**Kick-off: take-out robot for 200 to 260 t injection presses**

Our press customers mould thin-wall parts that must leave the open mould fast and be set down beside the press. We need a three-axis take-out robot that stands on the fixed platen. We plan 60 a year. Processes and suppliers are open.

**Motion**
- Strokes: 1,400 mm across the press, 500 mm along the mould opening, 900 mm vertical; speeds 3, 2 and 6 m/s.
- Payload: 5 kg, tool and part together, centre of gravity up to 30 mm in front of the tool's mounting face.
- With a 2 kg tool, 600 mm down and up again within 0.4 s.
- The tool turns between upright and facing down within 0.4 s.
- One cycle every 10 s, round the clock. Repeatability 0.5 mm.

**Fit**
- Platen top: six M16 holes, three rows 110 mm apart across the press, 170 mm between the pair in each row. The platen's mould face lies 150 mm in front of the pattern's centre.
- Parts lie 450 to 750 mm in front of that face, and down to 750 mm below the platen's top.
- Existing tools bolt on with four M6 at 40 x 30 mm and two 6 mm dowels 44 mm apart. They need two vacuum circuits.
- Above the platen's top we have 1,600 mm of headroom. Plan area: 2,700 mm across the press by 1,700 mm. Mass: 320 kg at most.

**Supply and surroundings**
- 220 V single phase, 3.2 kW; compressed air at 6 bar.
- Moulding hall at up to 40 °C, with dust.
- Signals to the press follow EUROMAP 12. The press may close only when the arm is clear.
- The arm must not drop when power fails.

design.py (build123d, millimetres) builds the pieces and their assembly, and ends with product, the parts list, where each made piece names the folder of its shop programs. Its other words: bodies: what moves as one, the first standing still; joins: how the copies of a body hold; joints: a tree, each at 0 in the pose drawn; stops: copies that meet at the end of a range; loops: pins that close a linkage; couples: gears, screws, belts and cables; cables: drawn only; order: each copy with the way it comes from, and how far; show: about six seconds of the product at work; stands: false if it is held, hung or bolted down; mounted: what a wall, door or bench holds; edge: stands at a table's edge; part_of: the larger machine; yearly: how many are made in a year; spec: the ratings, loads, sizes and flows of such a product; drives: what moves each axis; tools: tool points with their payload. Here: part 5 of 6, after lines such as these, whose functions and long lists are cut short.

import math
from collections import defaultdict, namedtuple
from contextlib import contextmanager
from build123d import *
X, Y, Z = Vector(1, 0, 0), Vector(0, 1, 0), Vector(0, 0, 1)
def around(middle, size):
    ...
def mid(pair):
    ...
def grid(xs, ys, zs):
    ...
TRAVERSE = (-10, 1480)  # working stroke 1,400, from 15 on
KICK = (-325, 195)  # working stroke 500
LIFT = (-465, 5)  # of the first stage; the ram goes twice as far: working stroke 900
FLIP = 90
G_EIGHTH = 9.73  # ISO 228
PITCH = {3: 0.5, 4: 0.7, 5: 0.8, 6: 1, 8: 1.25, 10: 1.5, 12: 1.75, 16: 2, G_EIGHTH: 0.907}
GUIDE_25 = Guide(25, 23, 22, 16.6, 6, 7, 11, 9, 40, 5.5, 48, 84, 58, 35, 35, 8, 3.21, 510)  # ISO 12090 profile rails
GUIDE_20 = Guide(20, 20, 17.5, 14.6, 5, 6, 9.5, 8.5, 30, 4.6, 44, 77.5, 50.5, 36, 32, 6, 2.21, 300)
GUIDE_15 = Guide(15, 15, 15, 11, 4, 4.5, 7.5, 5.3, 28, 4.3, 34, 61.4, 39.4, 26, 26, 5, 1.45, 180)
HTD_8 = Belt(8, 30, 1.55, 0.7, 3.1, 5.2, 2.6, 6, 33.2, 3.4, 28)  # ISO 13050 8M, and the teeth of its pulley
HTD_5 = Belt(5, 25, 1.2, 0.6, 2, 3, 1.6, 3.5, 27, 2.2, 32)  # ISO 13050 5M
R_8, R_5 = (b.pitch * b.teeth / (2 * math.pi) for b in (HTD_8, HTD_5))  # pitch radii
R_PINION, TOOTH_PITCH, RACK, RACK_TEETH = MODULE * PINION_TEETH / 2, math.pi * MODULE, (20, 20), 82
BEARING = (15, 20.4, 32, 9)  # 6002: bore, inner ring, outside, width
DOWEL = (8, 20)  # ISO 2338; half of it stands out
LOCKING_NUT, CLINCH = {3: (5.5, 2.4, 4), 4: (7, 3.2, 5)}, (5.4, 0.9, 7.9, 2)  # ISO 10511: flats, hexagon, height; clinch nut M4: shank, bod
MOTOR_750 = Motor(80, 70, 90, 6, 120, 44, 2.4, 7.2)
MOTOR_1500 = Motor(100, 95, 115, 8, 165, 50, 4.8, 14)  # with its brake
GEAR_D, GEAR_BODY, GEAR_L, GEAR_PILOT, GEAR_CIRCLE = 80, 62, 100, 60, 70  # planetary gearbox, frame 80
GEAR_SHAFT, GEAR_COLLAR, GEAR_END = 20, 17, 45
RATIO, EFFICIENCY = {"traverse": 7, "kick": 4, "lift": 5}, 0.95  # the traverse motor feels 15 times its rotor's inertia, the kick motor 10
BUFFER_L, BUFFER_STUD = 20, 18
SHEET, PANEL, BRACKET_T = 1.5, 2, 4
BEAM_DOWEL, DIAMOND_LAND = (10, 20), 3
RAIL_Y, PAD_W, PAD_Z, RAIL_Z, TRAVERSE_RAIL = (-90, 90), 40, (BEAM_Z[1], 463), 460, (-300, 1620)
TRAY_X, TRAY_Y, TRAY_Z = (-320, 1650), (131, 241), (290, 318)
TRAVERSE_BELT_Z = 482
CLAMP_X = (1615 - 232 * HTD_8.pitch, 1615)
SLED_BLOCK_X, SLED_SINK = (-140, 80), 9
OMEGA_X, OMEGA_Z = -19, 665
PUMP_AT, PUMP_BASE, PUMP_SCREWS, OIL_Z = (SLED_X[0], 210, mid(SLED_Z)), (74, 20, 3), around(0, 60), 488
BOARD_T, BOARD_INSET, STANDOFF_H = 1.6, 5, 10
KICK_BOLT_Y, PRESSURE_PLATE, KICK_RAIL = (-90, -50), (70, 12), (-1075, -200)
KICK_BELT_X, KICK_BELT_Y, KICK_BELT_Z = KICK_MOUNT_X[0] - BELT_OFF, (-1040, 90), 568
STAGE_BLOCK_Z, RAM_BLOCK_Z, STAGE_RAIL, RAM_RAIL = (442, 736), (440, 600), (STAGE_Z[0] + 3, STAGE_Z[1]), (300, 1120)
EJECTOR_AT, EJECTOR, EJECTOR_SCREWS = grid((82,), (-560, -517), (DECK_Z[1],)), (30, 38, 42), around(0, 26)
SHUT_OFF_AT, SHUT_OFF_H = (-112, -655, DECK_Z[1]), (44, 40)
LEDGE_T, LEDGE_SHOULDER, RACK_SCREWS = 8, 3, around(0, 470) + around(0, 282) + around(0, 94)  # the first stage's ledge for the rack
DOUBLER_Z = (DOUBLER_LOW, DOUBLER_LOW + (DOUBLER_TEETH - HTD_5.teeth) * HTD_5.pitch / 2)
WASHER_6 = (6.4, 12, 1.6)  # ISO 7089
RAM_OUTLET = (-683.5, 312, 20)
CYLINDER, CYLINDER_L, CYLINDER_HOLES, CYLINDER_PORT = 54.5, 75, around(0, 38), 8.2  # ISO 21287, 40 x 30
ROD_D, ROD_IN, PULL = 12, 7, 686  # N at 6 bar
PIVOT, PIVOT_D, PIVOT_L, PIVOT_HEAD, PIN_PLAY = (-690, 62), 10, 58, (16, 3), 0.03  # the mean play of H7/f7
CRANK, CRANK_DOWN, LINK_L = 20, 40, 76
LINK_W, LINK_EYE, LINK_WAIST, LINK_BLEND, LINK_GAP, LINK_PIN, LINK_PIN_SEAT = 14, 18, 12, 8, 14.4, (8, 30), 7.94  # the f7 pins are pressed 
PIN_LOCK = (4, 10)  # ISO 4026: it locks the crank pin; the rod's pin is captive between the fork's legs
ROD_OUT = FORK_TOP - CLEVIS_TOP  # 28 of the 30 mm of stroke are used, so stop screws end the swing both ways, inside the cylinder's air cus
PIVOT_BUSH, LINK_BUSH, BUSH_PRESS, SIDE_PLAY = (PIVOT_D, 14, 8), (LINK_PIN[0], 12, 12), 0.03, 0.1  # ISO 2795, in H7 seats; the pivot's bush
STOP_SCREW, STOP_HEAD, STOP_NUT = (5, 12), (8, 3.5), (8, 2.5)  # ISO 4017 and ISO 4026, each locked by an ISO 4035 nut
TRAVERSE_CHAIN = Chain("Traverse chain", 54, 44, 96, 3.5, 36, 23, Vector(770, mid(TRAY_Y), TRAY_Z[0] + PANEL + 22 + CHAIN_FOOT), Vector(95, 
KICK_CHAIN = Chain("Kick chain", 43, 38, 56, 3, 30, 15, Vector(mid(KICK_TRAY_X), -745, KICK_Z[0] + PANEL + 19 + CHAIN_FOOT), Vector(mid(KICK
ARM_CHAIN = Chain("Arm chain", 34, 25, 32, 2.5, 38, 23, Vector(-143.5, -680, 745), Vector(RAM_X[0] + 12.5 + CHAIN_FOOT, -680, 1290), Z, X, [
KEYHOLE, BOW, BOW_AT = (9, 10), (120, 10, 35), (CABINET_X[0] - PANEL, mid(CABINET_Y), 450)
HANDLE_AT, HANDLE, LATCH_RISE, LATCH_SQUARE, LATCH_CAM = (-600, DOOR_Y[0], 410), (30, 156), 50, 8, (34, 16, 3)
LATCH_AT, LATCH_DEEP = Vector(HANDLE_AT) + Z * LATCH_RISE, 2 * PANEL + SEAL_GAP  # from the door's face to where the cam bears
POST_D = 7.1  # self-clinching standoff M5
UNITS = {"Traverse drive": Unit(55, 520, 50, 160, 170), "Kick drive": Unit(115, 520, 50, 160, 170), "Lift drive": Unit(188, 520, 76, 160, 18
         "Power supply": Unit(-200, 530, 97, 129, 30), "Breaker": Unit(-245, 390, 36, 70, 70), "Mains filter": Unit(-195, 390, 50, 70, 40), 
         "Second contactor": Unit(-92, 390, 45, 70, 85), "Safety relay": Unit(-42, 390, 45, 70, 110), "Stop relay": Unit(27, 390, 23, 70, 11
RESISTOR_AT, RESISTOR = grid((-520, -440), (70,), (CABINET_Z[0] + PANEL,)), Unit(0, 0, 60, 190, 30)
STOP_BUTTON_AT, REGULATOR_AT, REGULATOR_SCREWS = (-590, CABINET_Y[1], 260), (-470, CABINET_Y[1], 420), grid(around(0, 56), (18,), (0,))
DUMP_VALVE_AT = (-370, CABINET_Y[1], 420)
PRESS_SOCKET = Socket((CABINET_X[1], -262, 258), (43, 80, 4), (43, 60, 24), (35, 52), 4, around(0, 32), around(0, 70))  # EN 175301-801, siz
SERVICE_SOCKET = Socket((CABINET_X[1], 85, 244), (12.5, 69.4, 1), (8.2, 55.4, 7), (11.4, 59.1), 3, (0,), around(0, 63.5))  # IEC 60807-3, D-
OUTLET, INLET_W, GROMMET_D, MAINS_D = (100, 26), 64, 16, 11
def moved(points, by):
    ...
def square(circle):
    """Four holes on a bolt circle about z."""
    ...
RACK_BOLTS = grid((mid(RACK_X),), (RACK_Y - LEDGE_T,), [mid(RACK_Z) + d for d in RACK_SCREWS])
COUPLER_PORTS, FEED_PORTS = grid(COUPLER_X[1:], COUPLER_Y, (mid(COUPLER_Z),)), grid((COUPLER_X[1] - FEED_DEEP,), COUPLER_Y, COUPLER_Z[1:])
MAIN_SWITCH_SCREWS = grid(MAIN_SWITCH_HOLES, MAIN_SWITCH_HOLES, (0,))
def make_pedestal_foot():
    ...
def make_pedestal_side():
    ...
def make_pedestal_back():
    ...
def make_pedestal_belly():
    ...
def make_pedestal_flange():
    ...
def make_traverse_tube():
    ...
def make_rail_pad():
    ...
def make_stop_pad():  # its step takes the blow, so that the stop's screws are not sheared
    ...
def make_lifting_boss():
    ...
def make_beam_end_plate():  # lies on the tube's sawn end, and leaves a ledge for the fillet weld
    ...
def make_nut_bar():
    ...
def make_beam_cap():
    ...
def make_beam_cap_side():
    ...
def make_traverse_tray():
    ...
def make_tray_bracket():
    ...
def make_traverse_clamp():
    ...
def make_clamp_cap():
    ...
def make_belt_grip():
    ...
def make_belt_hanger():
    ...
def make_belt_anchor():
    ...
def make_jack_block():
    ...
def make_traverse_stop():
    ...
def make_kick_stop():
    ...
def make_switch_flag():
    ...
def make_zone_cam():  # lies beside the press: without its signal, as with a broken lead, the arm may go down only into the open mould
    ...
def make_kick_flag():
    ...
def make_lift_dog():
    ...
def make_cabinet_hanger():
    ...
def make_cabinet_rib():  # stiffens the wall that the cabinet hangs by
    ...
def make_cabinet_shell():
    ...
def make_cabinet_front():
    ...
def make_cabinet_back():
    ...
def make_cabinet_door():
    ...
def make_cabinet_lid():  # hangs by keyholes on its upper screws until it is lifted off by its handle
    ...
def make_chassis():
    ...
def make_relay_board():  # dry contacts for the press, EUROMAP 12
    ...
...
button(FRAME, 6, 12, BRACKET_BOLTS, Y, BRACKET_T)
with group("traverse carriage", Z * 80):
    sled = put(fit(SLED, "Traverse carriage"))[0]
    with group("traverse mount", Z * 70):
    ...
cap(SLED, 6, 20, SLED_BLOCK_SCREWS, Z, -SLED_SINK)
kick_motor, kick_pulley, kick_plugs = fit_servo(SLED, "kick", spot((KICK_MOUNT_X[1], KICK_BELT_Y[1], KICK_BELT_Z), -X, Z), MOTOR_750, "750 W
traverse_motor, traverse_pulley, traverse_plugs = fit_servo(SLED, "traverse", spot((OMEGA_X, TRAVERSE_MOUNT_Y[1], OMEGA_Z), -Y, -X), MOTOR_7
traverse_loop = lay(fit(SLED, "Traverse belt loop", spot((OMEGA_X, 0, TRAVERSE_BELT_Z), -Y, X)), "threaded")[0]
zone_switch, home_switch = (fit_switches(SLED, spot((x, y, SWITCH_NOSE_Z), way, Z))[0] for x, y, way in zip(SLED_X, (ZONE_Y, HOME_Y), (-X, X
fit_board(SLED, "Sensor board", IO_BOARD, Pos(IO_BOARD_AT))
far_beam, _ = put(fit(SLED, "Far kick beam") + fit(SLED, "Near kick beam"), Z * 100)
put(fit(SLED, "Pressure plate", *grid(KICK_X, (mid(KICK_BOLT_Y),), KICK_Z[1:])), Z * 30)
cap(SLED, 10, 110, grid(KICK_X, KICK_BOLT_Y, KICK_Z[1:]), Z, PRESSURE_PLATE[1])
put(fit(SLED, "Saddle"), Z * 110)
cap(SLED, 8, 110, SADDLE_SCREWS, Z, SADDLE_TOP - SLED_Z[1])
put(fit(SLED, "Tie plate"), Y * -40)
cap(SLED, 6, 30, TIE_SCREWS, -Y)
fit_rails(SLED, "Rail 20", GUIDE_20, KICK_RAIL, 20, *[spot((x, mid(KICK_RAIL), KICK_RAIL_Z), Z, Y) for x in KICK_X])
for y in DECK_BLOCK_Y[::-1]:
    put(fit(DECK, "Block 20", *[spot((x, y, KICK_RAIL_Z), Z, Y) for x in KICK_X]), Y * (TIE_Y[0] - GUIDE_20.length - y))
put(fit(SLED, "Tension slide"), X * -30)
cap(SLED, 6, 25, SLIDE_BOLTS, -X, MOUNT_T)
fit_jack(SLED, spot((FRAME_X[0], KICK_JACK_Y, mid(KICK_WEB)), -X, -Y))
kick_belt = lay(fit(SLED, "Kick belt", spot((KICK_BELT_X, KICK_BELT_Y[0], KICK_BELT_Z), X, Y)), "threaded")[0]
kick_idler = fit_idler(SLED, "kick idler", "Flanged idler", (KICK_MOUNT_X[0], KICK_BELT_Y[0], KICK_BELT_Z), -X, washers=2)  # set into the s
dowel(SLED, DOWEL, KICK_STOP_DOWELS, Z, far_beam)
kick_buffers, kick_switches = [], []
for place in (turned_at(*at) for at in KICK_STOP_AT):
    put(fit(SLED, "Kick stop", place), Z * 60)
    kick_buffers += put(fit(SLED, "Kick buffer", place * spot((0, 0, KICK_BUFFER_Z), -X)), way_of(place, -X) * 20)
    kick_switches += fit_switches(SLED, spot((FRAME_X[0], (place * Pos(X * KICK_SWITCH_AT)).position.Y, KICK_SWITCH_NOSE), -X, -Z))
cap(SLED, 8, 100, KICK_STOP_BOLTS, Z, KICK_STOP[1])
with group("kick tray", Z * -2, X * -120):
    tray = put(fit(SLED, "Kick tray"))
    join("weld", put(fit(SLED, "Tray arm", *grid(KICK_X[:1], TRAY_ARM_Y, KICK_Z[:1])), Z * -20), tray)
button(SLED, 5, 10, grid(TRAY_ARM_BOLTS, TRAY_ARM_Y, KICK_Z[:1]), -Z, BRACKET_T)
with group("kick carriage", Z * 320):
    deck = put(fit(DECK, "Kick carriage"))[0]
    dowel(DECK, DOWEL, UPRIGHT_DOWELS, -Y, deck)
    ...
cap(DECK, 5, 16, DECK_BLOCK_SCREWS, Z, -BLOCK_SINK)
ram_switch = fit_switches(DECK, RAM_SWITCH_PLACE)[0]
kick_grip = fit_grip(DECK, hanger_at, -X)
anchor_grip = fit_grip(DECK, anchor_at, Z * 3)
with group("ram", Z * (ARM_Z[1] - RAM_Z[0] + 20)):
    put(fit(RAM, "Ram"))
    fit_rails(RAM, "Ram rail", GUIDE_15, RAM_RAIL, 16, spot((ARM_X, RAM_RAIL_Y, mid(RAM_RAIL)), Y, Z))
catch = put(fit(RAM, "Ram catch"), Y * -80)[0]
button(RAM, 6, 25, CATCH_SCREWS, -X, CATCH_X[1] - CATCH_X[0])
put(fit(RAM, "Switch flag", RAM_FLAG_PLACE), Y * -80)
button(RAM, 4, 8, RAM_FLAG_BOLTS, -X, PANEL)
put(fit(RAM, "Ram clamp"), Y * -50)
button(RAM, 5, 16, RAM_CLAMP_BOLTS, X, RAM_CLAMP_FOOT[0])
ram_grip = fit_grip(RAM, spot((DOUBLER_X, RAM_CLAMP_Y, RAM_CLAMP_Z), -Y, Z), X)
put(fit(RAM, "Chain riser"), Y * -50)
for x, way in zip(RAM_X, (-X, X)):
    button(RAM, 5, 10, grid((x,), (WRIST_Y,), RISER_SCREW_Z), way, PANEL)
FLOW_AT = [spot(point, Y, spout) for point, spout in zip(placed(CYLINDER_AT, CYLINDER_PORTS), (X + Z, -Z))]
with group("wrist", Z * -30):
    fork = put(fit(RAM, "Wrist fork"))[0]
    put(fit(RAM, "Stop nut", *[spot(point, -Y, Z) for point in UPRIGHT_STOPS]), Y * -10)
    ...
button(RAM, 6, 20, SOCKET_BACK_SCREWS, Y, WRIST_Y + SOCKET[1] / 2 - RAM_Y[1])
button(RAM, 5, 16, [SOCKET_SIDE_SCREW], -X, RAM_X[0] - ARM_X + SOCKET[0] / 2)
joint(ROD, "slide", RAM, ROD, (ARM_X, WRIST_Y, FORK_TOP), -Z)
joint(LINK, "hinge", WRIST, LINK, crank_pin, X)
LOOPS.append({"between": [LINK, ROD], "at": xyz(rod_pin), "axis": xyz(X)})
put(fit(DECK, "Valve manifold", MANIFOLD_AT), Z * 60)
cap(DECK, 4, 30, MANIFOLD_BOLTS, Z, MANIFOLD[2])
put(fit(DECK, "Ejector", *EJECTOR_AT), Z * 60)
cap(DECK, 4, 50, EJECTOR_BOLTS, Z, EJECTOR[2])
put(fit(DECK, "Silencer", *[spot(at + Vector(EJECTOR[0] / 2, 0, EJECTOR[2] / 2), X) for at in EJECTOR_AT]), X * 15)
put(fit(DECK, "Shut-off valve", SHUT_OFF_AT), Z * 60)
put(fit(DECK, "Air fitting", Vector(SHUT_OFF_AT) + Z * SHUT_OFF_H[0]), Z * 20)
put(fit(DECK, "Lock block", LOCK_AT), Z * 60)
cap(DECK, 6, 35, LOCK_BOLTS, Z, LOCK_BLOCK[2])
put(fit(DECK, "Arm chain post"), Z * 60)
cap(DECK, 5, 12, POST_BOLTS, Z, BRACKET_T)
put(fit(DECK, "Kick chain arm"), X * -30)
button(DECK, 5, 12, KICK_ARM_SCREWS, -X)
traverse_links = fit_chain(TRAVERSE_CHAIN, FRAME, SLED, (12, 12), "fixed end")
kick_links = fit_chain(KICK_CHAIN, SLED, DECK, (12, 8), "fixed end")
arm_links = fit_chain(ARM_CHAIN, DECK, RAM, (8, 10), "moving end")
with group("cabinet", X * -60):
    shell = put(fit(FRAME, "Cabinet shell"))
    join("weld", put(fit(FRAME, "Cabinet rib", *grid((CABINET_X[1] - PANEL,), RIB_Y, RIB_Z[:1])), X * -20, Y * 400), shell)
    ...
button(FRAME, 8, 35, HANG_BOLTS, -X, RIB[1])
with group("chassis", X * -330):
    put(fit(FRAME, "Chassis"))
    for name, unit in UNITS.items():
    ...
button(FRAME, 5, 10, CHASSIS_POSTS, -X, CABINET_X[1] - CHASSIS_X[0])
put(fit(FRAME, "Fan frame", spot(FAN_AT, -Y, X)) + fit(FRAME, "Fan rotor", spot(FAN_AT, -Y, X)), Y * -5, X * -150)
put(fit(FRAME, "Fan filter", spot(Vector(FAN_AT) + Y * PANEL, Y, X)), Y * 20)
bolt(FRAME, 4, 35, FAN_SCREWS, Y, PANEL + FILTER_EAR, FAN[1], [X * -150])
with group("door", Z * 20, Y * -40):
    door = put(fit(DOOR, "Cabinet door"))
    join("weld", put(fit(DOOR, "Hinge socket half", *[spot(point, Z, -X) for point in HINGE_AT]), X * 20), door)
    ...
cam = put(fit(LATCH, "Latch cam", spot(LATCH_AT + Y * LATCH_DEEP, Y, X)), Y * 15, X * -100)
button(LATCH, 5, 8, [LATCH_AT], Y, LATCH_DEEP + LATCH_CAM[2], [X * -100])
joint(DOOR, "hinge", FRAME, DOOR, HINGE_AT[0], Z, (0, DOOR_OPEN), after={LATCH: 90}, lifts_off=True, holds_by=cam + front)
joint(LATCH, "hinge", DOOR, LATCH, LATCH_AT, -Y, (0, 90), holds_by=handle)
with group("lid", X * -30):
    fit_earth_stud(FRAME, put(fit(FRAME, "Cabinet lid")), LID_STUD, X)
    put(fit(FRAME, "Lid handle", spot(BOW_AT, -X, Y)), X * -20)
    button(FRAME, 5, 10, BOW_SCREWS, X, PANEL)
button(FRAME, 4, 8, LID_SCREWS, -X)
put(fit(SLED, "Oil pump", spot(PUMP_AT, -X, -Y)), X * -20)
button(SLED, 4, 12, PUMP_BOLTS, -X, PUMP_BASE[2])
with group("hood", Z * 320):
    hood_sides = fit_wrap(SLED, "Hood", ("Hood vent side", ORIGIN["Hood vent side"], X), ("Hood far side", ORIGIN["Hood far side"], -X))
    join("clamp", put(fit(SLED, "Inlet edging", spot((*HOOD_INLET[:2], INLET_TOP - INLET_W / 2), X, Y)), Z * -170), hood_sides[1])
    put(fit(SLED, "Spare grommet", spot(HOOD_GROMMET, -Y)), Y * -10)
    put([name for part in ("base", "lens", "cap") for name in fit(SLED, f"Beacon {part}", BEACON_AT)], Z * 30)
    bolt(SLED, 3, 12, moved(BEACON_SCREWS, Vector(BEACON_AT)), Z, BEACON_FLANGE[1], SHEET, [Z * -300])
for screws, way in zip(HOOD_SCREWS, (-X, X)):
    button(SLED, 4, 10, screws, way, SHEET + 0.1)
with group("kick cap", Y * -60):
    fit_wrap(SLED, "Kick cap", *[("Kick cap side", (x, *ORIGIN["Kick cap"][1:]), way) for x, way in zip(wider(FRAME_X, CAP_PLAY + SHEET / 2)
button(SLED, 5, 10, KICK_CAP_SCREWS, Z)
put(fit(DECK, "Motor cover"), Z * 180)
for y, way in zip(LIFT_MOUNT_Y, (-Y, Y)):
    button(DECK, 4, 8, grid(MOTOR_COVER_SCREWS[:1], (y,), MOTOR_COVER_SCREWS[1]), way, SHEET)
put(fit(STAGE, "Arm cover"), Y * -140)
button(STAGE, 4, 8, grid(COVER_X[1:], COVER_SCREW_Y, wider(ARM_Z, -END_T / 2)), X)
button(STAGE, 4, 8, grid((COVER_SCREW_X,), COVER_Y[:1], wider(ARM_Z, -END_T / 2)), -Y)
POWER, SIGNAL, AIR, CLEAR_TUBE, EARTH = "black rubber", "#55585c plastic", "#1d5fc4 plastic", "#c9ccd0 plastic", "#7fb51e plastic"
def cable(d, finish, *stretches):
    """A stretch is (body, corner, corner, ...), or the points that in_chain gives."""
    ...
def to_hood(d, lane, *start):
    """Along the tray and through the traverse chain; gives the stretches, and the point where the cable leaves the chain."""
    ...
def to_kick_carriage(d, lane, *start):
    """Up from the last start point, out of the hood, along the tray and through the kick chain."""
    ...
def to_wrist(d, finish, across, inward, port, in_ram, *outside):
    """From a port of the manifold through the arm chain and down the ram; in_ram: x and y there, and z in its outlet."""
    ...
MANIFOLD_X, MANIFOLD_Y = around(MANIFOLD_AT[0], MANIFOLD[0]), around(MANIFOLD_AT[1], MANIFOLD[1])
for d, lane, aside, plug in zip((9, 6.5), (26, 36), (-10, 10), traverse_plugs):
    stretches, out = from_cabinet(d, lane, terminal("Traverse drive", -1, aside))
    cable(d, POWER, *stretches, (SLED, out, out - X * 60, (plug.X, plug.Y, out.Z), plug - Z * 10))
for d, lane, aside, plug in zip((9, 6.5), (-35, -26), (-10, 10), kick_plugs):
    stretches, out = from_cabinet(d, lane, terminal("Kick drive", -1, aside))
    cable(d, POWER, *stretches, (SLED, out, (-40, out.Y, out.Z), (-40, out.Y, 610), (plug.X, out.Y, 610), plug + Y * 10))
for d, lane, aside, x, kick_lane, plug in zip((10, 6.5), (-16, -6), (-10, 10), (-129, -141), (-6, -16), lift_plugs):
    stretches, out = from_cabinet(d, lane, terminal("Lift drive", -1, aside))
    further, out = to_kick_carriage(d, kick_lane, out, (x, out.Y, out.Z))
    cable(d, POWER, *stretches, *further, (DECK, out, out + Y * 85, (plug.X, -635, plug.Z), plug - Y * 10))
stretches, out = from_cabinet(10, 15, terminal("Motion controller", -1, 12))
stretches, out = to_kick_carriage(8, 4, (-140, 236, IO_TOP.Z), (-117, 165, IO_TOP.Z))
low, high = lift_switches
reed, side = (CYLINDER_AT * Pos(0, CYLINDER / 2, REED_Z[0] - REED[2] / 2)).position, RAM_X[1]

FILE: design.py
to_wrist(4, SIGNAL, 7.5, 0, (-444, 666), (-26, RAM_OUTLET[0], 319.5), (side + 16, RAM_OUTLET[0], 319.5), (side + 16, -715, 298), (reed.X, -715, 280), reed + Vector(0, -3, 14), reed - Y * 1)
cable(2, SIGNAL, (RAM, reed - Z * REED[2], reed - Z * (REED_Z[1] - REED_Z[0])))

# ---- Air: supply through the dump valve to the shut-off valve and the manifold, two vacuum circuits, and the flip cylinder
regulator, dump = (Vector(at) + Vector(*REGULATOR_PORT, 0) for at in (REGULATOR_AT, DUMP_VALVE_AT))
cable(10, AIR, (FRAME, regulator, dump - X * 2 * REGULATOR_PORT[0]))
fitting = Vector(SHUT_OFF_AT) + Vector(-14, 0, 68)
stretches, out = to_hood(10, 4, dump, dump + X * 40, (-200, mid(TRAY_Y) + 4, 350))
further, out = to_kick_carriage(10, 15, out, (-105, out.Y, out.Z))
cable(10, AIR, *stretches, *further, (DECK, out, (out.X, fitting.Y + 3, out.Z), fitting))
valve = Vector(SHUT_OFF_AT) + Vector(0, 7, 8)
cable(8, AIR, (DECK, valve, valve + Y * 16, (-127, -606, valve.Z), (-127, -474, valve.Z), (MANIFOLD_X[0], -474, valve.Z)))
for k, ejector in enumerate(EJECTOR_AT):
    for d, finish, x, z in ((4, CLEAR_TUBE, -9, 655), (3, SIGNAL, 0, 660), (4, CLEAR_TUBE, 9, 665)):
        top, y, over = ejector + Vector(x, 0, EJECTOR[2]), -468 - 10 * k, 713 - 6 * k
        cable(d, finish, (DECK, (MANIFOLD_X[1], y, z), (top.X, y, z), (top.X, y, over), (top.X, top.Y, over), top))
rear, front = ((place * Pos(FLOW_PORT)).position for place in FLOW_AT)
near, far = around(RAM_OUTLET[0], 6.6)
low, high = around(RAM_OUTLET[1], 6.6)
for y, inward, port_y, feed in zip((near, far), (-3.3, 3.3), (-454, -462), moved(FEED_PORTS, Z * FEED_FITTING_H)):
    to_wrist(6, AIR, 1, inward, (port_y, 654), (-39, y, low), (feed.X, y, low), feed + Z * 12, feed)
to_wrist(6, AIR, -5.5, -3.3, (-454, 661), (-32.4, far, high), (14, far, high), rear + way_of(FLOW_AT[0], X) * 42, rear)
to_wrist(6, AIR, -5.5, 3.3, (-462, 661), (-32.4, near, high), (20, near, high), (7, -653, 266), (7, -653, front.Z - 20), front - Z * 20, front)

# ---- Oil: from the pump's four outlets under the carriage to the traverse blocks. The other blocks are greased by their nipples, which are not drawn
(left, right), (front, back) = (x + side * GUIDE_25.length / 2 for x, side in zip(SLED_BLOCK_X, (1, -1))), RAIL_Y
for k, way in enumerate(([(-72, back), (left, back)], [(OMEGA_X - 4, front), (left, front)], [(OMEGA_X + 4, front), (right, front)], [(10, back), (right, back)])):
    outlet = Vector(PUMP_AT) + Vector(-29, 8 * k - 12, -PUMP_BASE[1] / 2)
    cable(4, CLEAR_TUBE, (SLED, outlet, *[(x, y, OIL_Z) for x, y in [(outlet.X, outlet.Y), (way[0][0], outlet.Y), *way]]))


# ================================================================ The product

WHITE, BLACK, SILVER, GREY, ZINC = "#f4f4f6 paint", "#17171a paint", "aluminium", "#85888c paint", "zinc steel"
S235, DC01, AL6061, AL6063, AL5052 = "mild steel S235", "steel DC01", "aluminium 6061-T6", "aluminium 6063-T6", "aluminium 5052-H32"
MADE = {
    (S235, WHITE): ["Pedestal foot", "Pedestal side", "Pedestal back", "Pedestal belly", "Pedestal flange", "Traverse tube", "Rail pad", "Stop pad", "Lifting boss", "Beam end plate", "Tray bracket", "Tray arm", "Kick chain arm", "Arm chain post", "Cabinet rib"],
    (S235, BLACK): ["Cabinet hanger"],
    (S235, ZINC): ["Nut bar", "Tension slide", "Idler slide", "Pressure plate", "Chassis"],
    (DC01, WHITE): ["Beam cap", "Beam cap side", "Traverse tray", "Cabinet shell", "Cabinet front", "Cabinet back", "Cabinet door", "Cabinet lid", "Hood", "Hood vent side", "Hood far side", "Kick cap", "Kick cap side", "Kick tray"],
    (DC01, "blackened steel"): ["Switch flag", "Zone cam", "Kick flag"],
    (S235, "blackened steel"): ["Lift dog"],
    ("steel C45", "blackened steel"): ["Clevis", "Flip link"],
    ("alloy steel 42CrMo4", "blackened steel"): ["Idler sleeve"],
    (AL5052, WHITE): ["Motor cover", "Arm cover", "Chain riser"],
    (AL6063, SILVER): ["Near kick beam", "Far kick beam", "First stage", "Ram"],
    (AL6061, WHITE): ["Cheek", "Saddle"],
    (AL6061, BLACK): ["Traverse clamp", "Clamp cap", "Jack block", "Traverse stop", "Kick stop", "Wrist socket"],
    (AL6061, "#17171a anodised aluminium"): ["Tool plate", "Coupler block"],
    (AL6061, "#85888c anodised aluminium"): ["Wrist fork"],
    (AL6061, SILVER): ["Belt grip", "Belt hanger", "Belt anchor", "Traverse carriage", "Traverse mount", "Kick mount", "Back idler", "Flanged idler", "Tie plate", "Kick carriage", "Upright", "Upright brace", "Lift mount",
                       "End block", "Tension block", "End plate", "Ram clamp", "Ram catch", "Lock block"],
    ("FR4", "green plastic"): ["Relay board", "Sensor board"],
}


def threads(d, points, way, depth, male=False, pitch=None):
    return [{"male": male, "d": d, "pitch": pitch or PITCH[d], "from": xyz(p), "to": xyz(Vector(p) + way * depth)} for p in points]


def stud(d, length, pitch=None):
    return threads(d, [(0, 0, 0)], -Z, length, True, pitch)


def bought(name, material, finish, grams, tapped_holes=None, **more):
    return {"bought": name, "material": material, "finish": finish, "grams": grams, **({"threads": tapped_holes} if tapped_holes else {}), **more}


def plastic(name, colour, grams, tapped_holes=None):
    return bought(name, "PA6-GF30", f"{colour} plastic", grams, tapped_holes)

def rubber(name, grams):
    return bought(name, "rubber", "black rubber", grams, flexible=True)


PIECES = {name: {"folder": name.lower().replace(" ", "_"), "material": material, "finish": finish} for (material, finish), names in MADE.items() for name in names}
for kind in PLACES:
    if " screw M" in kind:
        PIECES[kind] = {"bought": kind.replace("Cap screw", "ISO4762").replace("Button screw", "ISO7380"), "finish": "blackened steel" if kind.startswith("Cap") else ZINC}
for rail, carriage, guide, span in (("Traverse rail", "Traverse block", GUIDE_25, TRAVERSE_RAIL), ("Rail 20", "Block 20", GUIDE_20, KICK_RAIL),
                                    ("Stage rail", "Stage block", GUIDE_20, STAGE_RAIL), ("Ram rail", "Ram block", GUIDE_15, RAM_RAIL)):
    name = f"profile rail and carriage {guide.size}, standard, {span[1] - span[0]} long"
    PIECES[rail] = bought(name, "bearing steel", "blackened steel", round(guide.rail_kg_m * (span[1] - span[0])))
    PIECES[carriage] = bought(name, "bearing steel", "ground steel", guide.block_g, threads(guide.screw, block_holes(guide), -Z, guide.deep))
for axis, motor in (("Traverse", MOTOR_750), ("Kick", MOTOR_750), ("Lift", MOTOR_1500)):
    name = f"planetary gearbox, frame 80, {RATIO[axis.lower()]}:1, for a motor flange of {motor.flange}, output bearings for 3 kN across"
    PIECES[f"{axis} gearbox"] = bought(name, "steel", SILVER, 1400, threads(6, square(GEAR_CIRCLE), -Z, 12) + threads(motor.screw, moved(square(motor.circle), -Z * GEAR_L), Z, 18))
    PIECES[f"{axis} gearbox input"] = bought(name, "steel", "steel", 200)
    PIECES[f"{axis} gearbox output"] = bought(name, "steel", "steel", 550, threads(8, [(0, 0, GEAR_END)], -Z, 19))
for size, name, grams in (("750 W", "AC servo motor 220 V 750 W, 2.4 N m, 3000 rpm and 6000 at most, rotor 1.6 kg cm2, 17-bit encoder", (2000, 700)), ("1.5 kW", "AC servo motor 220 V 1.5 kW, 4.8 N m, 3000 rpm and 5000 at most, 17-bit encoder, 24 V brake 8 N m", (4300, 1100))):
    PIECES[f"Motor {size}"], PIECES[f"Rotor {size}"] = bought(name, "aluminium", BLACK, grams[0]), bought(name, "steel", "steel", grams[1])
for chain, grams in ((TRAVERSE_CHAIN, 75), (KICK_CHAIN, 40), (ARM_CHAIN, 13)):
    for part in ("link", "fixed end", "moving end"):
        PIECES[f"{chain.name} {part}"] = plastic(f"energy chain {chain.height} x {chain.width}, pitch {chain.pitch}, with end brackets and their combs", "black", grams)
CYLINDER_NAME, BEACON_NAME, STOP_NAME = "compact air cylinder 40 x 30, air cushions, inside thread M8, with two reed switches", "LED beacon 24 V 2 W, red, with buzzer", "emergency stop, mushroom head, 22 mm, two NC contacts 24 V 3 A"
FAN_NAME = "cabinet fan 120 x 120 x 25, 24 V 4 W, 135 m3/h"
TRAVERSE_BELT_NAME, HANDLE_NAME, SWITCH_NAME = "timing belt HTD 8M, 30 wide, steel cord, open, 2285 long", "cabinet lever latch 30 x 156, quarter turn", "main switch, 2 poles, 250 V 25 A, lockable"
PIECES.update({
    "Beam dowel": {"bought": "ISO2338 10x20"}, "Dowel 8x20": {"bought": "ISO2338 8x20"}, "Clinch nut": {"bought": "CLINCH M4"}, "Earth stud": {"bought": "STUD M4x10"},
    **{f"Locking nut M{m}": {"bought": f"ISO10511 M{m}"} for m in LOCKING_NUT},
    "Pivot pin": bought("headed hinge pin 10 f7 x 58 with a groove for its clip, hardened and ground steel, black oxide", "bearing steel", "blackened steel", 40), "Pivot clip": {"bought": "DIN6799 8"},
    "Link pin": bought("hardened and ground axle pin 8 f7 x 30, steel", "bearing steel", "ground steel", 12), "Pin lock": {"bought": "ISO4026 M4x10"},
    "Diamond pin": bought("diamond locating pin 10 m6 x 20, hardened steel", "bearing steel", "ground steel", 11),
    "Stop bolt": {"bought": "ISO4017 M5x12"}, "Stop screw": {"bought": "ISO4026 M5x12"}, "Stop nut": {"bought": "ISO4035 M5"}, "Slide washer": {"bought": "ISO7089 M6"},
    "Earth nut": {"bought": "ISO4032 M5"}, "Idler washer": {"bought": "ISO7089 M10"}, "Chassis standoff": {"bought": "STANDOFF M5x20"},
    "Bearing inner ring": {"bought": "BEARING 6002"}, "Bearing outer ring": {"bought": "BEARING 6002"},
    "Pulley washer": bought("large or penny washer ISO7093 M8, 24 x 2, zinc steel", "steel", ZINC, 6),
    "Shaft key": bought("DIN 6885 A key, 6 x 6 x 25", "steel", "steel", 6.7),
    "Pivot bush": bought("sintered bronze bush 10 x 14 x 8", "sintered bronze", "bronze", 4), "Link bush": bought("sintered bronze bush 8 x 12 x 12", "sintered bronze", "bronze", 5),
    "Board standoff": bought("brass board pillar M3 x 10, stud 6", "brass", "brass", 2.2, stud(3, 6) + threads(3, [(0, 0, STANDOFF_H)], -Z, 6)),
    "Pulley 8M": bought("timing pulley HTD 8M, 28 teeth, 30 mm belt, bore 20, keyway, steel", "steel", "blackened steel", 950),
    "Pinion": bought("spur gear, module 2, 36 teeth, 20 wide, with hub, bore 20, keyway, hardened and ground steel", "steel C45", "ground steel", 710),
    "Rack": bought("gear rack, module 2, 20 x 20, 82 teeth, hardened and ground steel, with mounting holes", "steel C45", "ground steel", 1420, threads(6, moved(RACK_BOLTS, Y * LEDGE_T - RACK_AT), Y, 11)),
    "Pulley 5M": bought("timing pulley HTD 5M, 32 teeth, 25 mm belt, bore 20, keyway, steel", "steel", "blackened steel", 430),
    "Traverse belt": rubber(TRAVERSE_BELT_NAME, 380), "Traverse belt loop": rubber(TRAVERSE_BELT_NAME, 100),
    "Kick belt": rubber("timing belt HTD 2420-5M, 25 wide, steel cord", 250), "Doubling belt": rubber("timing belt HTD 1945-5M, 25 wide, steel cord", 200),
    "Traverse buffer": bought("rubber stop buffer 25 x 20, stud M6 x 18", "rubber", "black rubber", 20, stud(6, BUFFER_STUD)),
    "Kick buffer": bought("rubber stop buffer 20 x 20, stud M6 x 18", "rubber", "black rubber", 14, stud(6, BUFFER_STUD)),
    "Lift buffer": bought("polyurethane stop buffer 20 x 20, stud M6 x 18", "TPU", "white plastic", 12, stud(6, BUFFER_STUD)),
    "Limit switch": plastic("inductive proximity switch 18 x 18 x 36, 24 V, NPN, 5 mm", "#e8431f", 25),
    "Flip cylinder": bought(CYLINDER_NAME, "aluminium", SILVER, 405, threads(G_EIGHTH, CYLINDER_PORTS, Y, 7.5)),
    "Piston rod": bought(CYLINDER_NAME, "stainless steel", "stainless steel", 56, threads(8, [(0, 0, CYLINDER_L + ROD_OUT)], -Z, 14)),
    "Reed switch": plastic(CYLINDER_NAME, "black", 1),
    "Flow control": bought("one-way flow control G1/8, 6 mm tube, 10 bar", "brass", "#3a3833 paint", 25, stud(G_EIGHTH, 6)),
    "Feed fitting": bought("push-in pneumatic fitting M5, 6 mm tube, straight, 10 bar", "brass", "nickel", 11, stud(5, 4)),
    "Tool coupler": bought("pneumatic quick coupler, bore 5, G1/8, for air and vacuum, nickel-plated brass", "brass", "nickel", 30, stud(G_EIGHTH, 6)),
    "Valve manifold": bought("valve manifold, three double solenoid valves 24 V 1 W, pressure switch, 6 mm tubes", "aluminium", SILVER, 520),
    "Ejector": plastic("vacuum ejector with vacuum switch 24 V, 6 mm tubes", "white", 90, threads(G_EIGHTH, [(EJECTOR[0] / 2, 0, EJECTOR[2] / 2)], -X, 7.5)),
    "Silencer": plastic("exhaust silencer G1/8", "black", 6, stud(G_EIGHTH, 6)),
    "Shut-off valve": bought("sleeve shut-off valve G1/8, foot stud M5", "aluminium", "#d8281c paint", 45, stud(5, 8) + threads(G_EIGHTH, [(0, 0, SHUT_OFF_H[0])], -Z, 7.5)),
    "Air fitting": plastic("swivel push-in fitting G1/8, 10 mm tube", "black", 20, stud(G_EIGHTH, 6)),
    "Filter regulator": bought("air filter regulator G1/4 with gauge, bracket and fittings for 10 mm tube, 0.5 to 10 bar", "aluminium", GREY, 380),
    "Dump valve": bought("3/2 hand valve G1/4, vents when shut, with silencer and lockable knob, for 10 mm tube", "aluminium", GREY, 290),
    "Oil pump": bought("hand oil pump, 120 ml, four metered outlets for 4 mm tube", "aluminium", GREY, 420),
    "Beacon base": plastic(BEACON_NAME, "#eadfce", 70), "Beacon lens": bought(BEACON_NAME, "PC", "#d40f0f plastic", 35), "Beacon cap": plastic(BEACON_NAME, "#eadfce", 15),
    "Traverse drive": plastic("servo amplifier 220 V 750 W, 15 A peak, with safe torque off and dynamic brake", "dark grey", 1100),
    "Kick drive": plastic("servo amplifier 220 V 750 W, 15 A peak, with safe torque off, dynamic brake and built-in braking resistor of 50 ohm, 60 W", "dark grey", 1100),
    "Lift drive": plastic("servo amplifier 220 V 1.5 kW, 28 A peak, with safe torque off, dynamic brake and brake output", "dark grey", 1700),
    "Motion controller": plastic("three-axis robot controller 24 V 10 W, 32 inputs, 24 outputs", "grey", 450),
    "Power supply": bought("enclosed power supply 220 V to 24 V, 4.5 A, 108 W", "aluminium", SILVER, 400),
    "Breaker": plastic("circuit breaker, 2 poles, C20", "white", 230), "Mains filter": bought("mains filter 250 V 20 A", "steel", ZINC, 250),
    **{name: plastic("contactor 25 A, coil 24 V, with mirror contact", "grey", 380) for name in ("Contactor", "Second contactor")},
    "Safety relay": plastic("safety relay 24 V, two channels, three instant and three delayed contacts", "yellow", 330), "Stop relay": plastic("safety relay 24 V, two channels, three contacts", "yellow", 180),
    "Main switch": plastic(SWITCH_NAME, "red", 60), "Main contacts": plastic(SWITCH_NAME, "black", 120, threads(4, moved(MAIN_SWITCH_SCREWS, -Z * PANEL), -Z, 10)),
    "Brake resistor": bought("braking resistor 40 ohm 300 W, aluminium case", "aluminium", SILVER, 620),
    "Fan frame": plastic(FAN_NAME, "black", 90), "Fan rotor": plastic(FAN_NAME, "dark grey", 60), "Fan filter": plastic("filter holder with mat for a 120 fan", "black", 55),
    "Stop button": plastic(STOP_NAME, "red", 30, stud(22, 12, 1.5)), "Stop contacts": plastic(STOP_NAME, "black", 35, threads(22, [(0, 0, -PANEL)], -Z, 11, pitch=1.5)),
    "Press socket": plastic("panel socket, size 6 B, 24 poles, for the lead to the press's EUROMAP 12 socket", "black", 90), "Service socket": plastic("panel socket D-sub 37, for the conveyor and spare signals", "black", 25),
    "Pendant socket": plastic("circular panel socket M25 x 1.5, 12 poles, for the pendant", "black", 30, stud(25, 10, 1.5)),
    "Mains gland": plastic("cable gland M25 x 1.5, cable 9 to 17 mm, black nylon", "black", 19, stud(25, 10, 1.5)),
    "Spare gland": plastic("cable gland M25 x 1.5, cable 9 to 17 mm, white nylon, with blanking plug", "white", 19, stud(25, 10, 1.5)),
    "Signal gland": plastic("cable gland M16 x 1.5, cable 4.5 to 10 mm, black nylon, with blanking plug", "black", 9, stud(16, 10, 1.5)),
    "Lock socket": plastic("circular panel socket M25 x 1.5, 4 poles, for the bridging plug of the ram's lock pin", "black", 30, stud(25, 10, 1.5)),
    **{f"Gland nut M{m}": plastic(f"gland locknut M{m} x 1.5, nylon", "black", 3, threads(m, [(0, 0, 0)], Z, 6, pitch=1.5)) for m in (16, 25)},
    "Outlet grommet": rubber("oval rubber grommet 100 x 26, 2 mm panel", 7), "Inlet edging": rubber("self-gripping rubber edge strip for a 1.5 mm panel, 165 long", 5),
    "Spare grommet": rubber("round rubber grommet 16, 1.5 mm panel", 1.4),
    "Door handle": plastic(HANDLE_NAME, "black", 50), "Door lever": bought(HANDLE_NAME, "zinc", BLACK, 85, threads(5, [(0, 0, 0.2 - LATCH_DEEP - LATCH_CAM[2])], Z, 10)),
    "Latch cam": bought("ramped latch cam, 8 square, reach 34, zinc steel", "steel", ZINC, 13),
    "Door seal": bought("self-adhesive foam sealing strip 10 x 3", "foam", "black foam", 6, flexible=True),
    **{f"Hinge {half} half": bought(f"weld-on lift-off hinge 10 x 60, steel, {half} half", "mild steel S235", WHITE, 20) for half in ("pin", "socket")},
    "Lid handle": bought("bow handle, 120 between its M5 threads", "aluminium", BLACK, 55, threads(5, grid(around(0, BOW[0]), (0,), (0,)), Z, 12)),
})

COUPLES += [
    {"follows": "traverse pulley", "drive": "traverse", "ratio": 360 / (HTD_8.pitch * HTD_8.teeth), "between": [traverse_pulley, traverse_belt], "belt": traverse_loop},
    {"follows": "kick pulley", "drive": "kick", "ratio": 360 / (HTD_5.pitch * HTD_5.teeth), "between": [kick_pulley, kick_grip], "belt": kick_belt},
    {"follows": "lift pinion", "drive": "lift", "ratio": -math.degrees(1 / R_PINION), "between": [pinion, rack]},
    {"follows": "kick idler", "drive": "kick pulley", "between": [kick_idler, kick_pulley], "belt": kick_belt},
    {"follows": "ram", "drive": "lift", "ratio": 1, "between": [ram_grip, anchor_grip], "belt": doubling_belt},
    {"follows": "doubling idler 2", "drive": "doubling idler 1", "between": doubling_idlers[::-1], "belt": doubling_belt},
    *[{"follows": f"traverse idler {k + 1}", "drive": "traverse", "between": [idler, traverse_belt], "friction": True} for k, idler in enumerate(traverse_idlers)],
]
# N m: the cylinder's pull on the crank's shortest arm, with the plate level. Air has no reserve, so this is the peak too
FLIP_TORQUE = int(PULL * CRANK * math.cos(math.radians(FLIP - CRANK_DOWN)) / 1000)


def servo_drive(axis, parts, motor, radius, speed, **more):
    """The pull in N from the motor's torque. At full speed traverse, kick and lift motor make 5,600, 3,000 and 4,000 rpm."""
    pull = 1000 * RATIO[axis] * EFFICIENCY / radius
    return {"joint": axis, "by": parts, "rated": int(motor.rated * pull), "peak": int(motor.peak * pull), "speed": speed, **more}


def cycle(*moves):
    pose, show = {"traverse": 0, "kick": 0, "lift": 0, "flip": 0}, []
    chains = {"traverse": (TRAVERSE_CHAIN, -1), "kick": (KICK_CHAIN, 1), "lift": (ARM_CHAIN, -2)}
    for seconds, goal in moves:
        start, frames = dict(pose), max(math.ceil(abs(goal[axis] - pose[axis]) * abs(rate) / chain.pitch) for axis, (chain, rate) in chains.items() if axis in goal)
        for frame in range(1, frames + 1):
            pose.update({axis: round(start[axis] + (goal[axis] - start[axis]) * frame / frames, 2) for axis in goal})
            move = {axis: pose[axis] for axis in goal}
            for axis in set(goal) & set(chains):
                chain, rate = chains[axis]
                bends = zip(chain_bends(chain, -rate * pose[axis]), chain_bends(chain, 0))
                move.update({f"{chain.name.lower()} link {k + 2}": round(now - drawn, 3) for k, (now, drawn) in enumerate(list(bends)[1:-1], 1)})
            if "lift" in goal:
                move["doubling idler 1"] = round(math.degrees(-pose["lift"] / R_5), 1)
            show.append({"move": move, "seconds": round(seconds / frames, 3), "steady": True})
    return show


def copies(kind, piece):
    return [place * piece for place in PLACES[kind]]


if __name__ == "__main__":
    assembly = Compound(children=[
        *copies("Pedestal foot", make_pedestal_foot()),  # Pedestal foot
        *copies("Pedestal side", make_pedestal_side()),  # Pedestal side
        *copies("Pedestal back", make_pedestal_back()),  # Pedestal back
        *copies("Pedestal belly", make_pedestal_belly()),  # Pedestal belly
        *copies("Pedestal flange", make_pedestal_flange()),  # Pedestal flange
        *copies("Traverse tube", make_traverse_tube()),  # Traverse tube
        *copies("Rail pad", make_rail_pad()),  # Rail pad
        *copies("Stop pad", make_stop_pad()),  # Stop pad
        *copies("Lifting boss", make_lifting_boss()),  # Lifting boss
        *copies("Beam end plate", make_beam_end_plate()),  # Beam end plate
        *copies("Nut bar", make_nut_bar()),  # Nut bar
        *copies("Traverse clamp", make_traverse_clamp()),  # Traverse clamp
        *copies("Jack block", make_jack_block()),  # Jack block
        *copies("Switch flag", make_switch_flag()),  # Switch flag
        *copies("Zone cam", make_zone_cam()),  # Zone cam
        *copies("Clamp cap", make_clamp_cap()),  # Clamp cap
        *copies("Traverse stop", make_traverse_stop()),  # Traverse stop
        *copies("Beam cap", make_beam_cap()),  # Beam cap
        *copies("Beam cap side", make_beam_cap_side()),  # Beam cap side
        *copies("Traverse tray", make_traverse_tray()),  # Traverse tray
        *copies("Tray bracket", make_tray_bracket()),  # Tray bracket
        *copies("Traverse carriage", make_traverse_carriage()),  # Traverse carriage
        *copies("Traverse mount", make_traverse_mount()),  # Traverse mount
        *copies("Back idler", make_back_idler()),  # Back idler
        *copies("Idler sleeve", make_idler_sleeve()),  # Idler sleeve
        *copies("Kick mount", make_kick_mount()),  # Kick mount
        *copies("Sensor board", make_sensor_board()),  # Sensor board
        *copies("Far kick beam", make_far_kick_beam()),  # Far kick beam
        *copies("Near kick beam", make_near_kick_beam()),  # Near kick beam
        *copies("Pressure plate", make_pressure_plate()),  # Pressure plate
        *copies("Saddle", make_saddle()),  # Saddle
        *copies("Tie plate", make_tie_plate()),  # Tie plate
        *copies("Tension slide", make_tension_slide()),  # Tension slide
        *copies("Flanged idler", make_flanged_idler()),  # Flanged idler
        *copies("Kick stop", make_kick_stop()),  # Kick stop
        *copies("Kick tray", make_kick_tray()),  # Kick tray
        *copies("Tray arm", make_tray_arm()),  # Tray arm
        *copies("Kick carriage", make_kick_carriage()),  # Kick carriage
        *copies("Upright", make_upright()),  # Upright
        *copies("Upright brace", make_upright_brace()),  # Upright brace
        *copies("Cheek", make_cheek()),  # Cheek
        *copies("Belt hanger", make_belt_hanger()),  # Belt hanger
        *copies("Belt anchor", make_belt_anchor()),  # Belt anchor
        *copies("Lift mount", make_lift_mount()),  # Lift mount
        *copies("Kick flag", make_kick_flag()),  # Kick flag
        *copies("Belt grip", make_belt_grip()),  # Belt grip
        *copies("First stage", make_first_stage()),  # First stage
        *copies("End block", make_end_block()),  # End block
        *copies("Tension block", make_tension_block()),  # Tension block
        *copies("Idler slide", make_idler_slide()),  # Idler slide
        *copies("End plate", make_end_plate()),  # End plate
        *copies("Lift dog", make_lift_dog()),  # Lift dog
        *copies("Ram", make_ram()),  # Ram
        *copies("Ram clamp", make_ram_clamp()),  # Ram clamp
        *copies("Ram catch", make_ram_catch()),  # Ram catch
        *copies("Chain riser", make_chain_riser()),  # Chain riser
        *copies("Wrist fork", make_wrist_fork()),  # Wrist fork
        *copies("Clevis", make_clevis()),  # Clevis
        *copies("Wrist socket", make_wrist_socket()),  # Wrist socket
        *copies("Flip link", make_flip_link()),  # Flip link
        *copies("Tool plate", make_tool_plate()),  # Tool plate
        *copies("Coupler block", make_coupler_block()),  # Coupler block
        *copies("Lock block", make_lock_block()),  # Lock block
        *copies("Arm chain post", make_arm_chain_post()),  # Arm chain post
        *copies("Kick chain arm", make_kick_chain_arm()),  # Kick chain arm
        *copies("Cabinet shell", make_cabinet_shell()),  # Cabinet shell
        *copies("Cabinet rib", make_cabinet_rib()),  # Cabinet rib
        *copies("Cabinet front", make_cabinet_front()),  # Cabinet front
        *copies("Cabinet back", make_cabinet_back()),  # Cabinet back
        *copies("Cabinet hanger", make_cabinet_hanger()),  # Cabinet hanger
        *copies("Chassis", make_chassis()),  # Chassis
        *copies("Relay board", make_relay_board()),  # Relay board
        *copies("Cabinet lid", make_cabinet_lid()),  # Cabinet lid
        *copies("Cabinet door", make_cabinet_door()),  # Cabinet door
        *copies("Hood", make_hood()),  # Hood
        *copies("Hood vent side", make_hood_vent_side()),  # Hood vent side
        *copies("Hood far side", make_hood_far_side()),  # Hood far side
        *copies("Kick cap", make_kick_cap()),  # Kick cap
        *copies("Kick cap side", make_kick_cap_side()),  # Kick cap side
        *copies("Motor cover", make_motor_cover()),  # Motor cover
        *copies("Arm cover", make_arm_cover()),  # Arm cover
        *copies("Beam dowel", make_pin(*BEAM_DOWEL)),  # Beam dowel
        *copies("Diamond pin", make_diamond_pin(*BEAM_DOWEL)),  # Diamond pin
        *copies("Dowel 8x20", make_pin(*DOWEL)),  # Dowel 8x20
        *copies("Traverse rail", make_rail(GUIDE_25, TRAVERSE_RAIL)),  # Traverse rail
        *copies("Traverse block", make_block(GUIDE_25)),  # Traverse block
        *copies("Traverse belt", make_straight_belt(CLAMP_X)),  # Traverse belt
        *copies("Traverse buffer", make_buffer(25)),  # Traverse buffer
        *copies("Bearing outer ring", ring(BEARING[1] + 0.1, *BEARING[2:])),  # Bearing outer ring
        *copies("Bearing inner ring", ring(*BEARING[:2], BEARING[3])),  # Bearing inner ring
        *copies("Idler washer", ring(10.5, 20, 2)),  # Idler washer
        *copies("Kick gearbox input", make_gearbox_input()),  # Kick gearbox input
        *copies("Kick gearbox output", make_gearbox_output()),  # Kick gearbox output
        *copies("Kick gearbox", make_gearbox(MOTOR_750)),  # Kick gearbox
        *copies("Shaft key", make_key()),  # Shaft key
        *copies("Pulley 5M", make_pulley(HTD_5)),  # Pulley 5M
        *copies("Pulley washer", ring(8.4, 24, 2)),  # Pulley washer
        *copies("Motor 750 W", make_motor(MOTOR_750)),  # Motor 750 W
        *copies("Rotor 750 W", make_rotor(MOTOR_750)),  # Rotor 750 W
        *copies("Traverse gearbox input", make_gearbox_input()),  # Traverse gearbox input
        *copies("Traverse gearbox output", make_gearbox_output()),  # Traverse gearbox output
        *copies("Traverse gearbox", make_gearbox(MOTOR_750)),  # Traverse gearbox
        *copies("Pulley 8M", make_pulley(HTD_8)),  # Pulley 8M
        *copies("Traverse belt loop", make_omega_loop(OMEGA_Z - TRAVERSE_BELT_Z)),  # Traverse belt loop
        *copies("Limit switch", make_switch()),  # Limit switch
        *copies("Board standoff", make_board_standoff()),  # Board standoff
        *copies("Rail 20", make_rail(GUIDE_20, KICK_RAIL)),  # Rail 20
        *copies("Block 20", make_block(GUIDE_20)),  # Block 20
        *copies("Kick belt", make_endless_belt(KICK_BELT_Y)),  # Kick belt
        *copies("Kick buffer", make_buffer(20)),  # Kick buffer
        *copies("Lift gearbox input", make_gearbox_input()),  # Lift gearbox input
        *copies("Lift gearbox output", make_gearbox_output()),  # Lift gearbox output
        *copies("Lift gearbox", make_gearbox(MOTOR_1500)),  # Lift gearbox
        *copies("Motor 1.5 kW", make_motor(MOTOR_1500)),  # Motor 1.5 kW
        *copies("Rotor 1.5 kW", make_rotor(MOTOR_1500)),  # Rotor 1.5 kW
        *copies("Lift buffer", make_buffer(20)),  # Lift buffer
        *copies("Pinion", make_pinion()),  # Pinion
        *copies("Rack", make_rack()),  # Rack
        *copies("Stage rail", make_rail(GUIDE_20, STAGE_RAIL)),  # Stage rail
        *copies("Stage block", make_block(GUIDE_20)),  # Stage block
        *copies("Slide washer", ring(*WASHER_6)),  # Slide washer
        *copies("Ram block", make_block(GUIDE_15)),  # Ram block
        *copies("Doubling belt", make_endless_belt(DOUBLER_Z)),  # Doubling belt
        *copies("Ram rail", make_rail(GUIDE_15, RAM_RAIL)),  # Ram rail
        *copies("Stop nut", make_nut(STOP_SCREW[0], *STOP_NUT)),  # Stop nut
        *copies("Stop bolt", make_stop_bolt()),  # Stop bolt
        *copies("Stop screw", make_set_screw(*STOP_SCREW)),  # Stop screw
        *copies("Feed fitting", make_feed_fitting()),  # Feed fitting
        *copies("Tool coupler", make_tool_coupler()),  # Tool coupler
        *copies("Flip cylinder", make_cylinder()),  # Flip cylinder
        *copies("Piston rod", make_piston_rod()),  # Piston rod
        *copies("Reed switch", make_reed_switch()),  # Reed switch
        *copies("Flow control", make_flow_control()),  # Flow control

        *copies("Pivot bush", ring(PIVOT_BUSH[0], PIVOT_BUSH[1] + BUSH_PRESS, PIVOT_BUSH[2])),  # Pivot bush
        *copies("Link bush", ring(LINK_BUSH[0], LINK_BUSH[1] + BUSH_PRESS, LINK_BUSH[2])),  # Link bush
        *copies("Pivot pin", make_pivot_pin()),  # Pivot pin
        *copies("Pivot clip", make_pivot_clip()),  # Pivot clip
        *copies("Link pin", make_pin(LINK_PIN[0] - PIN_PLAY, LINK_PIN[1])),  # Link pin
        *copies("Pin lock", make_set_screw(*PIN_LOCK)),  # Pin lock
        *copies("Valve manifold", make_manifold()),  # Valve manifold
        *copies("Ejector", make_ejector()),  # Ejector
        *copies("Silencer", make_silencer()),  # Silencer
        *copies("Shut-off valve", make_shut_off()),  # Shut-off valve
        *copies("Air fitting", make_air_fitting()),  # Air fitting
        *copies("Traverse chain fixed end", make_chain_end(TRAVERSE_CHAIN, moving=False)),  # Traverse chain fixed end
        *copies("Locking nut M4", make_locking_nut(4)),  # Locking nut M4
        *copies("Traverse chain moving end", make_chain_end(TRAVERSE_CHAIN, moving=True)),  # Traverse chain moving end
        *copies("Traverse chain link", make_chain_link(TRAVERSE_CHAIN)),  # Traverse chain link
        *copies("Kick chain fixed end", make_chain_end(KICK_CHAIN, moving=False)),  # Kick chain fixed end
        *copies("Kick chain moving end", make_chain_end(KICK_CHAIN, moving=True)),  # Kick chain moving end
        *copies("Kick chain link", make_chain_link(KICK_CHAIN)),  # Kick chain link
        *copies("Arm chain fixed end", make_chain_end(ARM_CHAIN, moving=False)),  # Arm chain fixed end
        *copies("Arm chain moving end", make_chain_end(ARM_CHAIN, moving=True)),  # Arm chain moving end
        *copies("Arm chain link", make_chain_link(ARM_CHAIN)),  # Arm chain link
        *copies("Clinch nut", make_clinch_nut()),  # Clinch nut
        *copies("Chassis standoff", ring(5, POST_D, 20)),  # Chassis standoff
        *copies("Pendant socket", make_gland(25)),  # Pendant socket
        *copies("Gland nut M25", make_nut(25, 32, 6)),  # Gland nut M25
        *copies("Mains gland", make_gland(25, MAINS_D)),  # Mains gland
        *copies("Spare gland", make_gland(25)),  # Spare gland
        *copies("Signal gland", make_gland(16)),  # Signal gland
        *copies("Lock socket", make_gland(25)),  # Lock socket
        *copies("Gland nut M16", make_nut(16, 22, 6)),  # Gland nut M16
        *copies("Press socket", make_panel_socket(PRESS_SOCKET)),  # Press socket
        *copies("Locking nut M3", make_locking_nut(3)),  # Locking nut M3
        *copies("Service socket", make_panel_socket(SERVICE_SOCKET)),  # Service socket
        *copies("Outlet grommet", make_grommet(OUTLET, PANEL)),  # Outlet grommet
        *copies("Brake resistor", make_unit(RESISTOR)),  # Brake resistor
        *copies("Stop button", make_stop_button()),  # Stop button
        *copies("Stop contacts", make_stop_contacts()),  # Stop contacts
        *copies("Filter regulator", make_regulator()),  # Filter regulator
        *copies("Dump valve", make_dump_valve()),  # Dump valve
        *copies("Main switch", make_main_switch()),  # Main switch
        *copies("Main contacts", make_main_contacts()),  # Main contacts
        *copies("Traverse drive", make_unit(UNITS["Traverse drive"])),  # Traverse drive
        *copies("Kick drive", make_unit(UNITS["Kick drive"])),  # Kick drive
        *copies("Lift drive", make_unit(UNITS["Lift drive"])),  # Lift drive
        *copies("Motion controller", make_unit(UNITS["Motion controller"])),  # Motion controller
        *copies("Power supply", make_unit(UNITS["Power supply"])),  # Power supply
        *copies("Breaker", make_unit(UNITS["Breaker"])),  # Breaker
        *copies("Mains filter", make_unit(UNITS["Mains filter"])),  # Mains filter
        *copies("Contactor", make_unit(UNITS["Contactor"])),  # Contactor
        *copies("Second contactor", make_unit(UNITS["Second contactor"])),  # Second contactor
        *copies("Safety relay", make_unit(UNITS["Safety relay"])),  # Safety relay
        *copies("Stop relay", make_unit(UNITS["Stop relay"])),  # Stop relay
        *copies("Earth nut", make_nut(5, 8, 4.7)),  # Earth nut
        *copies("Fan frame", make_fan_frame()),  # Fan frame
        *copies("Fan rotor", make_fan_rotor()),  # Fan rotor
        *copies("Fan filter", make_fan_filter()),  # Fan filter
        *copies("Earth stud", make_earth_stud()),  # Earth stud
        *copies("Door handle", make_door_handle()),  # Door handle
        *copies("Door lever", make_door_lever()),  # Door lever
        *copies("Latch cam", make_latch_cam()),  # Latch cam
        *copies("Door seal", make_door_seal()),  # Door seal
        *copies("Hinge pin half", make_hinge_half(upper=False)),  # Hinge pin half
        *copies("Hinge socket half", make_hinge_half(upper=True)),  # Hinge socket half
        *copies("Lid handle", make_bow_handle()),  # Lid handle
        *copies("Oil pump", make_oil_pump()),  # Oil pump
        *copies("Inlet edging", make_inlet_edging()),  # Inlet edging
        *copies("Spare grommet", make_grommet((GROMMET_D, GROMMET_D), SHEET)),  # Spare grommet
        *copies("Beacon base", make_beacon_base()),  # Beacon base
        *copies("Beacon lens", make_beacon_lens()),  # Beacon lens
        *copies("Beacon cap", make_beacon_cap()),  # Beacon cap
        *copies("Button screw M3x6", make_button_screw(3, 6)),  # Button screw M3x6
        *copies("Button screw M3x8", make_button_screw(3, 8)),  # Button screw M3x8
        *copies("Button screw M3x10", make_button_screw(3, 10)),  # Button screw M3x10
        *copies("Button screw M3x12", make_button_screw(3, 12)),  # Button screw M3x12
        *copies("Button screw M4x6", make_button_screw(4, 6)),  # Button screw M4x6
        *copies("Button screw M4x8", make_button_screw(4, 8)),  # Button screw M4x8
        *copies("Button screw M4x10", make_button_screw(4, 10)),  # Button screw M4x10
        *copies("Button screw M4x12", make_button_screw(4, 12)),  # Button screw M4x12
        *copies("Button screw M4x16", make_button_screw(4, 16)),  # Button screw M4x16
        *copies("Button screw M4x35", make_button_screw(4, 35)),  # Button screw M4x35
        *copies("Button screw M5x8", make_button_screw(5, 8)),  # Button screw M5x8
        *copies("Button screw M5x10", make_button_screw(5, 10)),  # Button screw M5x10
        *copies("Button screw M5x12", make_button_screw(5, 12)),  # Button screw M5x12
        *copies("Button screw M5x16", make_button_screw(5, 16)),  # Button screw M5x16
        *copies("Button screw M6x12", make_button_screw(6, 12)),  # Button screw M6x12
        *copies("Button screw M6x20", make_button_screw(6, 20)),  # Button screw M6x20
        *copies("Button screw M6x25", make_button_screw(6, 25)),  # Button screw M6x25
        *copies("Button screw M8x16", make_button_screw(8, 16)),  # Button screw M8x16
        *copies("Button screw M8x20", make_button_screw(8, 20)),  # Button screw M8x20
        *copies("Button screw M8x35", make_button_screw(8, 35)),  # Button screw M8x35
        *copies("Button screw M10x55", make_button_screw(10, 55)),  # Button screw M10x55
        *copies("Cap screw M3x25", make_cap_screw(3, 25)),  # Cap screw M3x25
        *copies("Cap screw M4x10", make_cap_screw(4, 10)),  # Cap screw M4x10
        *copies("Cap screw M4x12", make_cap_screw(4, 12)),  # Cap screw M4x12
        *copies("Cap screw M4x16", make_cap_screw(4, 16)),  # Cap screw M4x16
        *copies("Cap screw M4x30", make_cap_screw(4, 30)),  # Cap screw M4x30
        *copies("Cap screw M4x50", make_cap_screw(4, 50)),  # Cap screw M4x50
        *copies("Cap screw M5x12", make_cap_screw(5, 12)),  # Cap screw M5x12
        *copies("Cap screw M5x16", make_cap_screw(5, 16)),  # Cap screw M5x16
        *copies("Cap screw M5x20", make_cap_screw(5, 20)),  # Cap screw M5x20
        *copies("Cap screw M5x90", make_cap_screw(5, 90)),  # Cap screw M5x90
        *copies("Cap screw M6x12", make_cap_screw(6, 12)),  # Cap screw M6x12
        *copies("Cap screw M6x16", make_cap_screw(6, 16)),  # Cap screw M6x16
        *copies("Cap screw M6x20", make_cap_screw(6, 20)),  # Cap screw M6x20
        *copies("Cap screw M6x25", make_cap_screw(6, 25)),  # Cap screw M6x25
        *copies("Cap screw M6x30", make_cap_screw(6, 30)),  # Cap screw M6x30
        *copies("Cap screw M6x35", make_cap_screw(6, 35)),  # Cap screw M6x35
        *copies("Cap screw M6x40", make_cap_screw(6, 40)),  # Cap screw M6x40
        *copies("Cap screw M6x70", make_cap_screw(6, 70)),  # Cap screw M6x70
        *copies("Cap screw M6x100", make_cap_screw(6, 100)),  # Cap screw M6x100
        *copies("Cap screw M8x20", make_cap_screw(8, 20)),  # Cap screw M8x20
        *copies("Cap screw M8x25", make_cap_screw(8, 25)),  # Cap screw M8x25
        *copies("Cap screw M8x35", make_cap_screw(8, 35)),  # Cap screw M8x35
        *copies("Cap screw M8x45", make_cap_screw(8, 45)),  # Cap screw M8x45
        *copies("Cap screw M8x100", make_cap_screw(8, 100)),  # Cap screw M8x100
        *copies("Cap screw M8x110", make_cap_screw(8, 110)),  # Cap screw M8x110
        *copies("Cap screw M10x110", make_cap_screw(10, 110)),  # Cap screw M10x110
        *copies("Cap screw M12x35", make_cap_screw(12, 35)),  # Cap screw M12x35
        *copies("Cap screw M16x25", make_cap_screw(16, 25)),  # Cap screw M16x25
    ])

product = {
    "name": "Three-axis high-speed take-out robot",
    "yearly": 60,
    "part_of": "injection moulding press",
    "stands": False,
    "mounted": foot,
    "edge": [0, -1, 150],  # the platen ends here, and the arm dives past it
    "pieces": PIECES,
    "bodies": dict(BODIES),
    "joins": JOINS,
    "joints": JOINTS,
    "loops": LOOPS,
    "couples": COUPLES,
    "stops": [
        *[{"joint": "traverse", "at": at, "between": [sled, buffer]} for at, buffer in zip(TRAVERSE, traverse_buffers)],
        *[{"joint": "kick", "at": at, "between": [deck, buffer]} for at, buffer in zip(KICK, kick_buffers)],
        *[{"joint": "lift", "at": at, "between": [plate, buffer]} for at, plate, buffer in zip(LIFT[::-1], end_plates, lift_buffers)],
        {"joint": "ram", "at": LIFT[0], "between": [catch, ram_buffer]},
        {"joint": "flip", "at": 0, "between": [tool_plate[0], upright_stops[0]]},
        {"joint": "flip", "at": FLIP, "between": [level_stops[0], fork]},
    ],
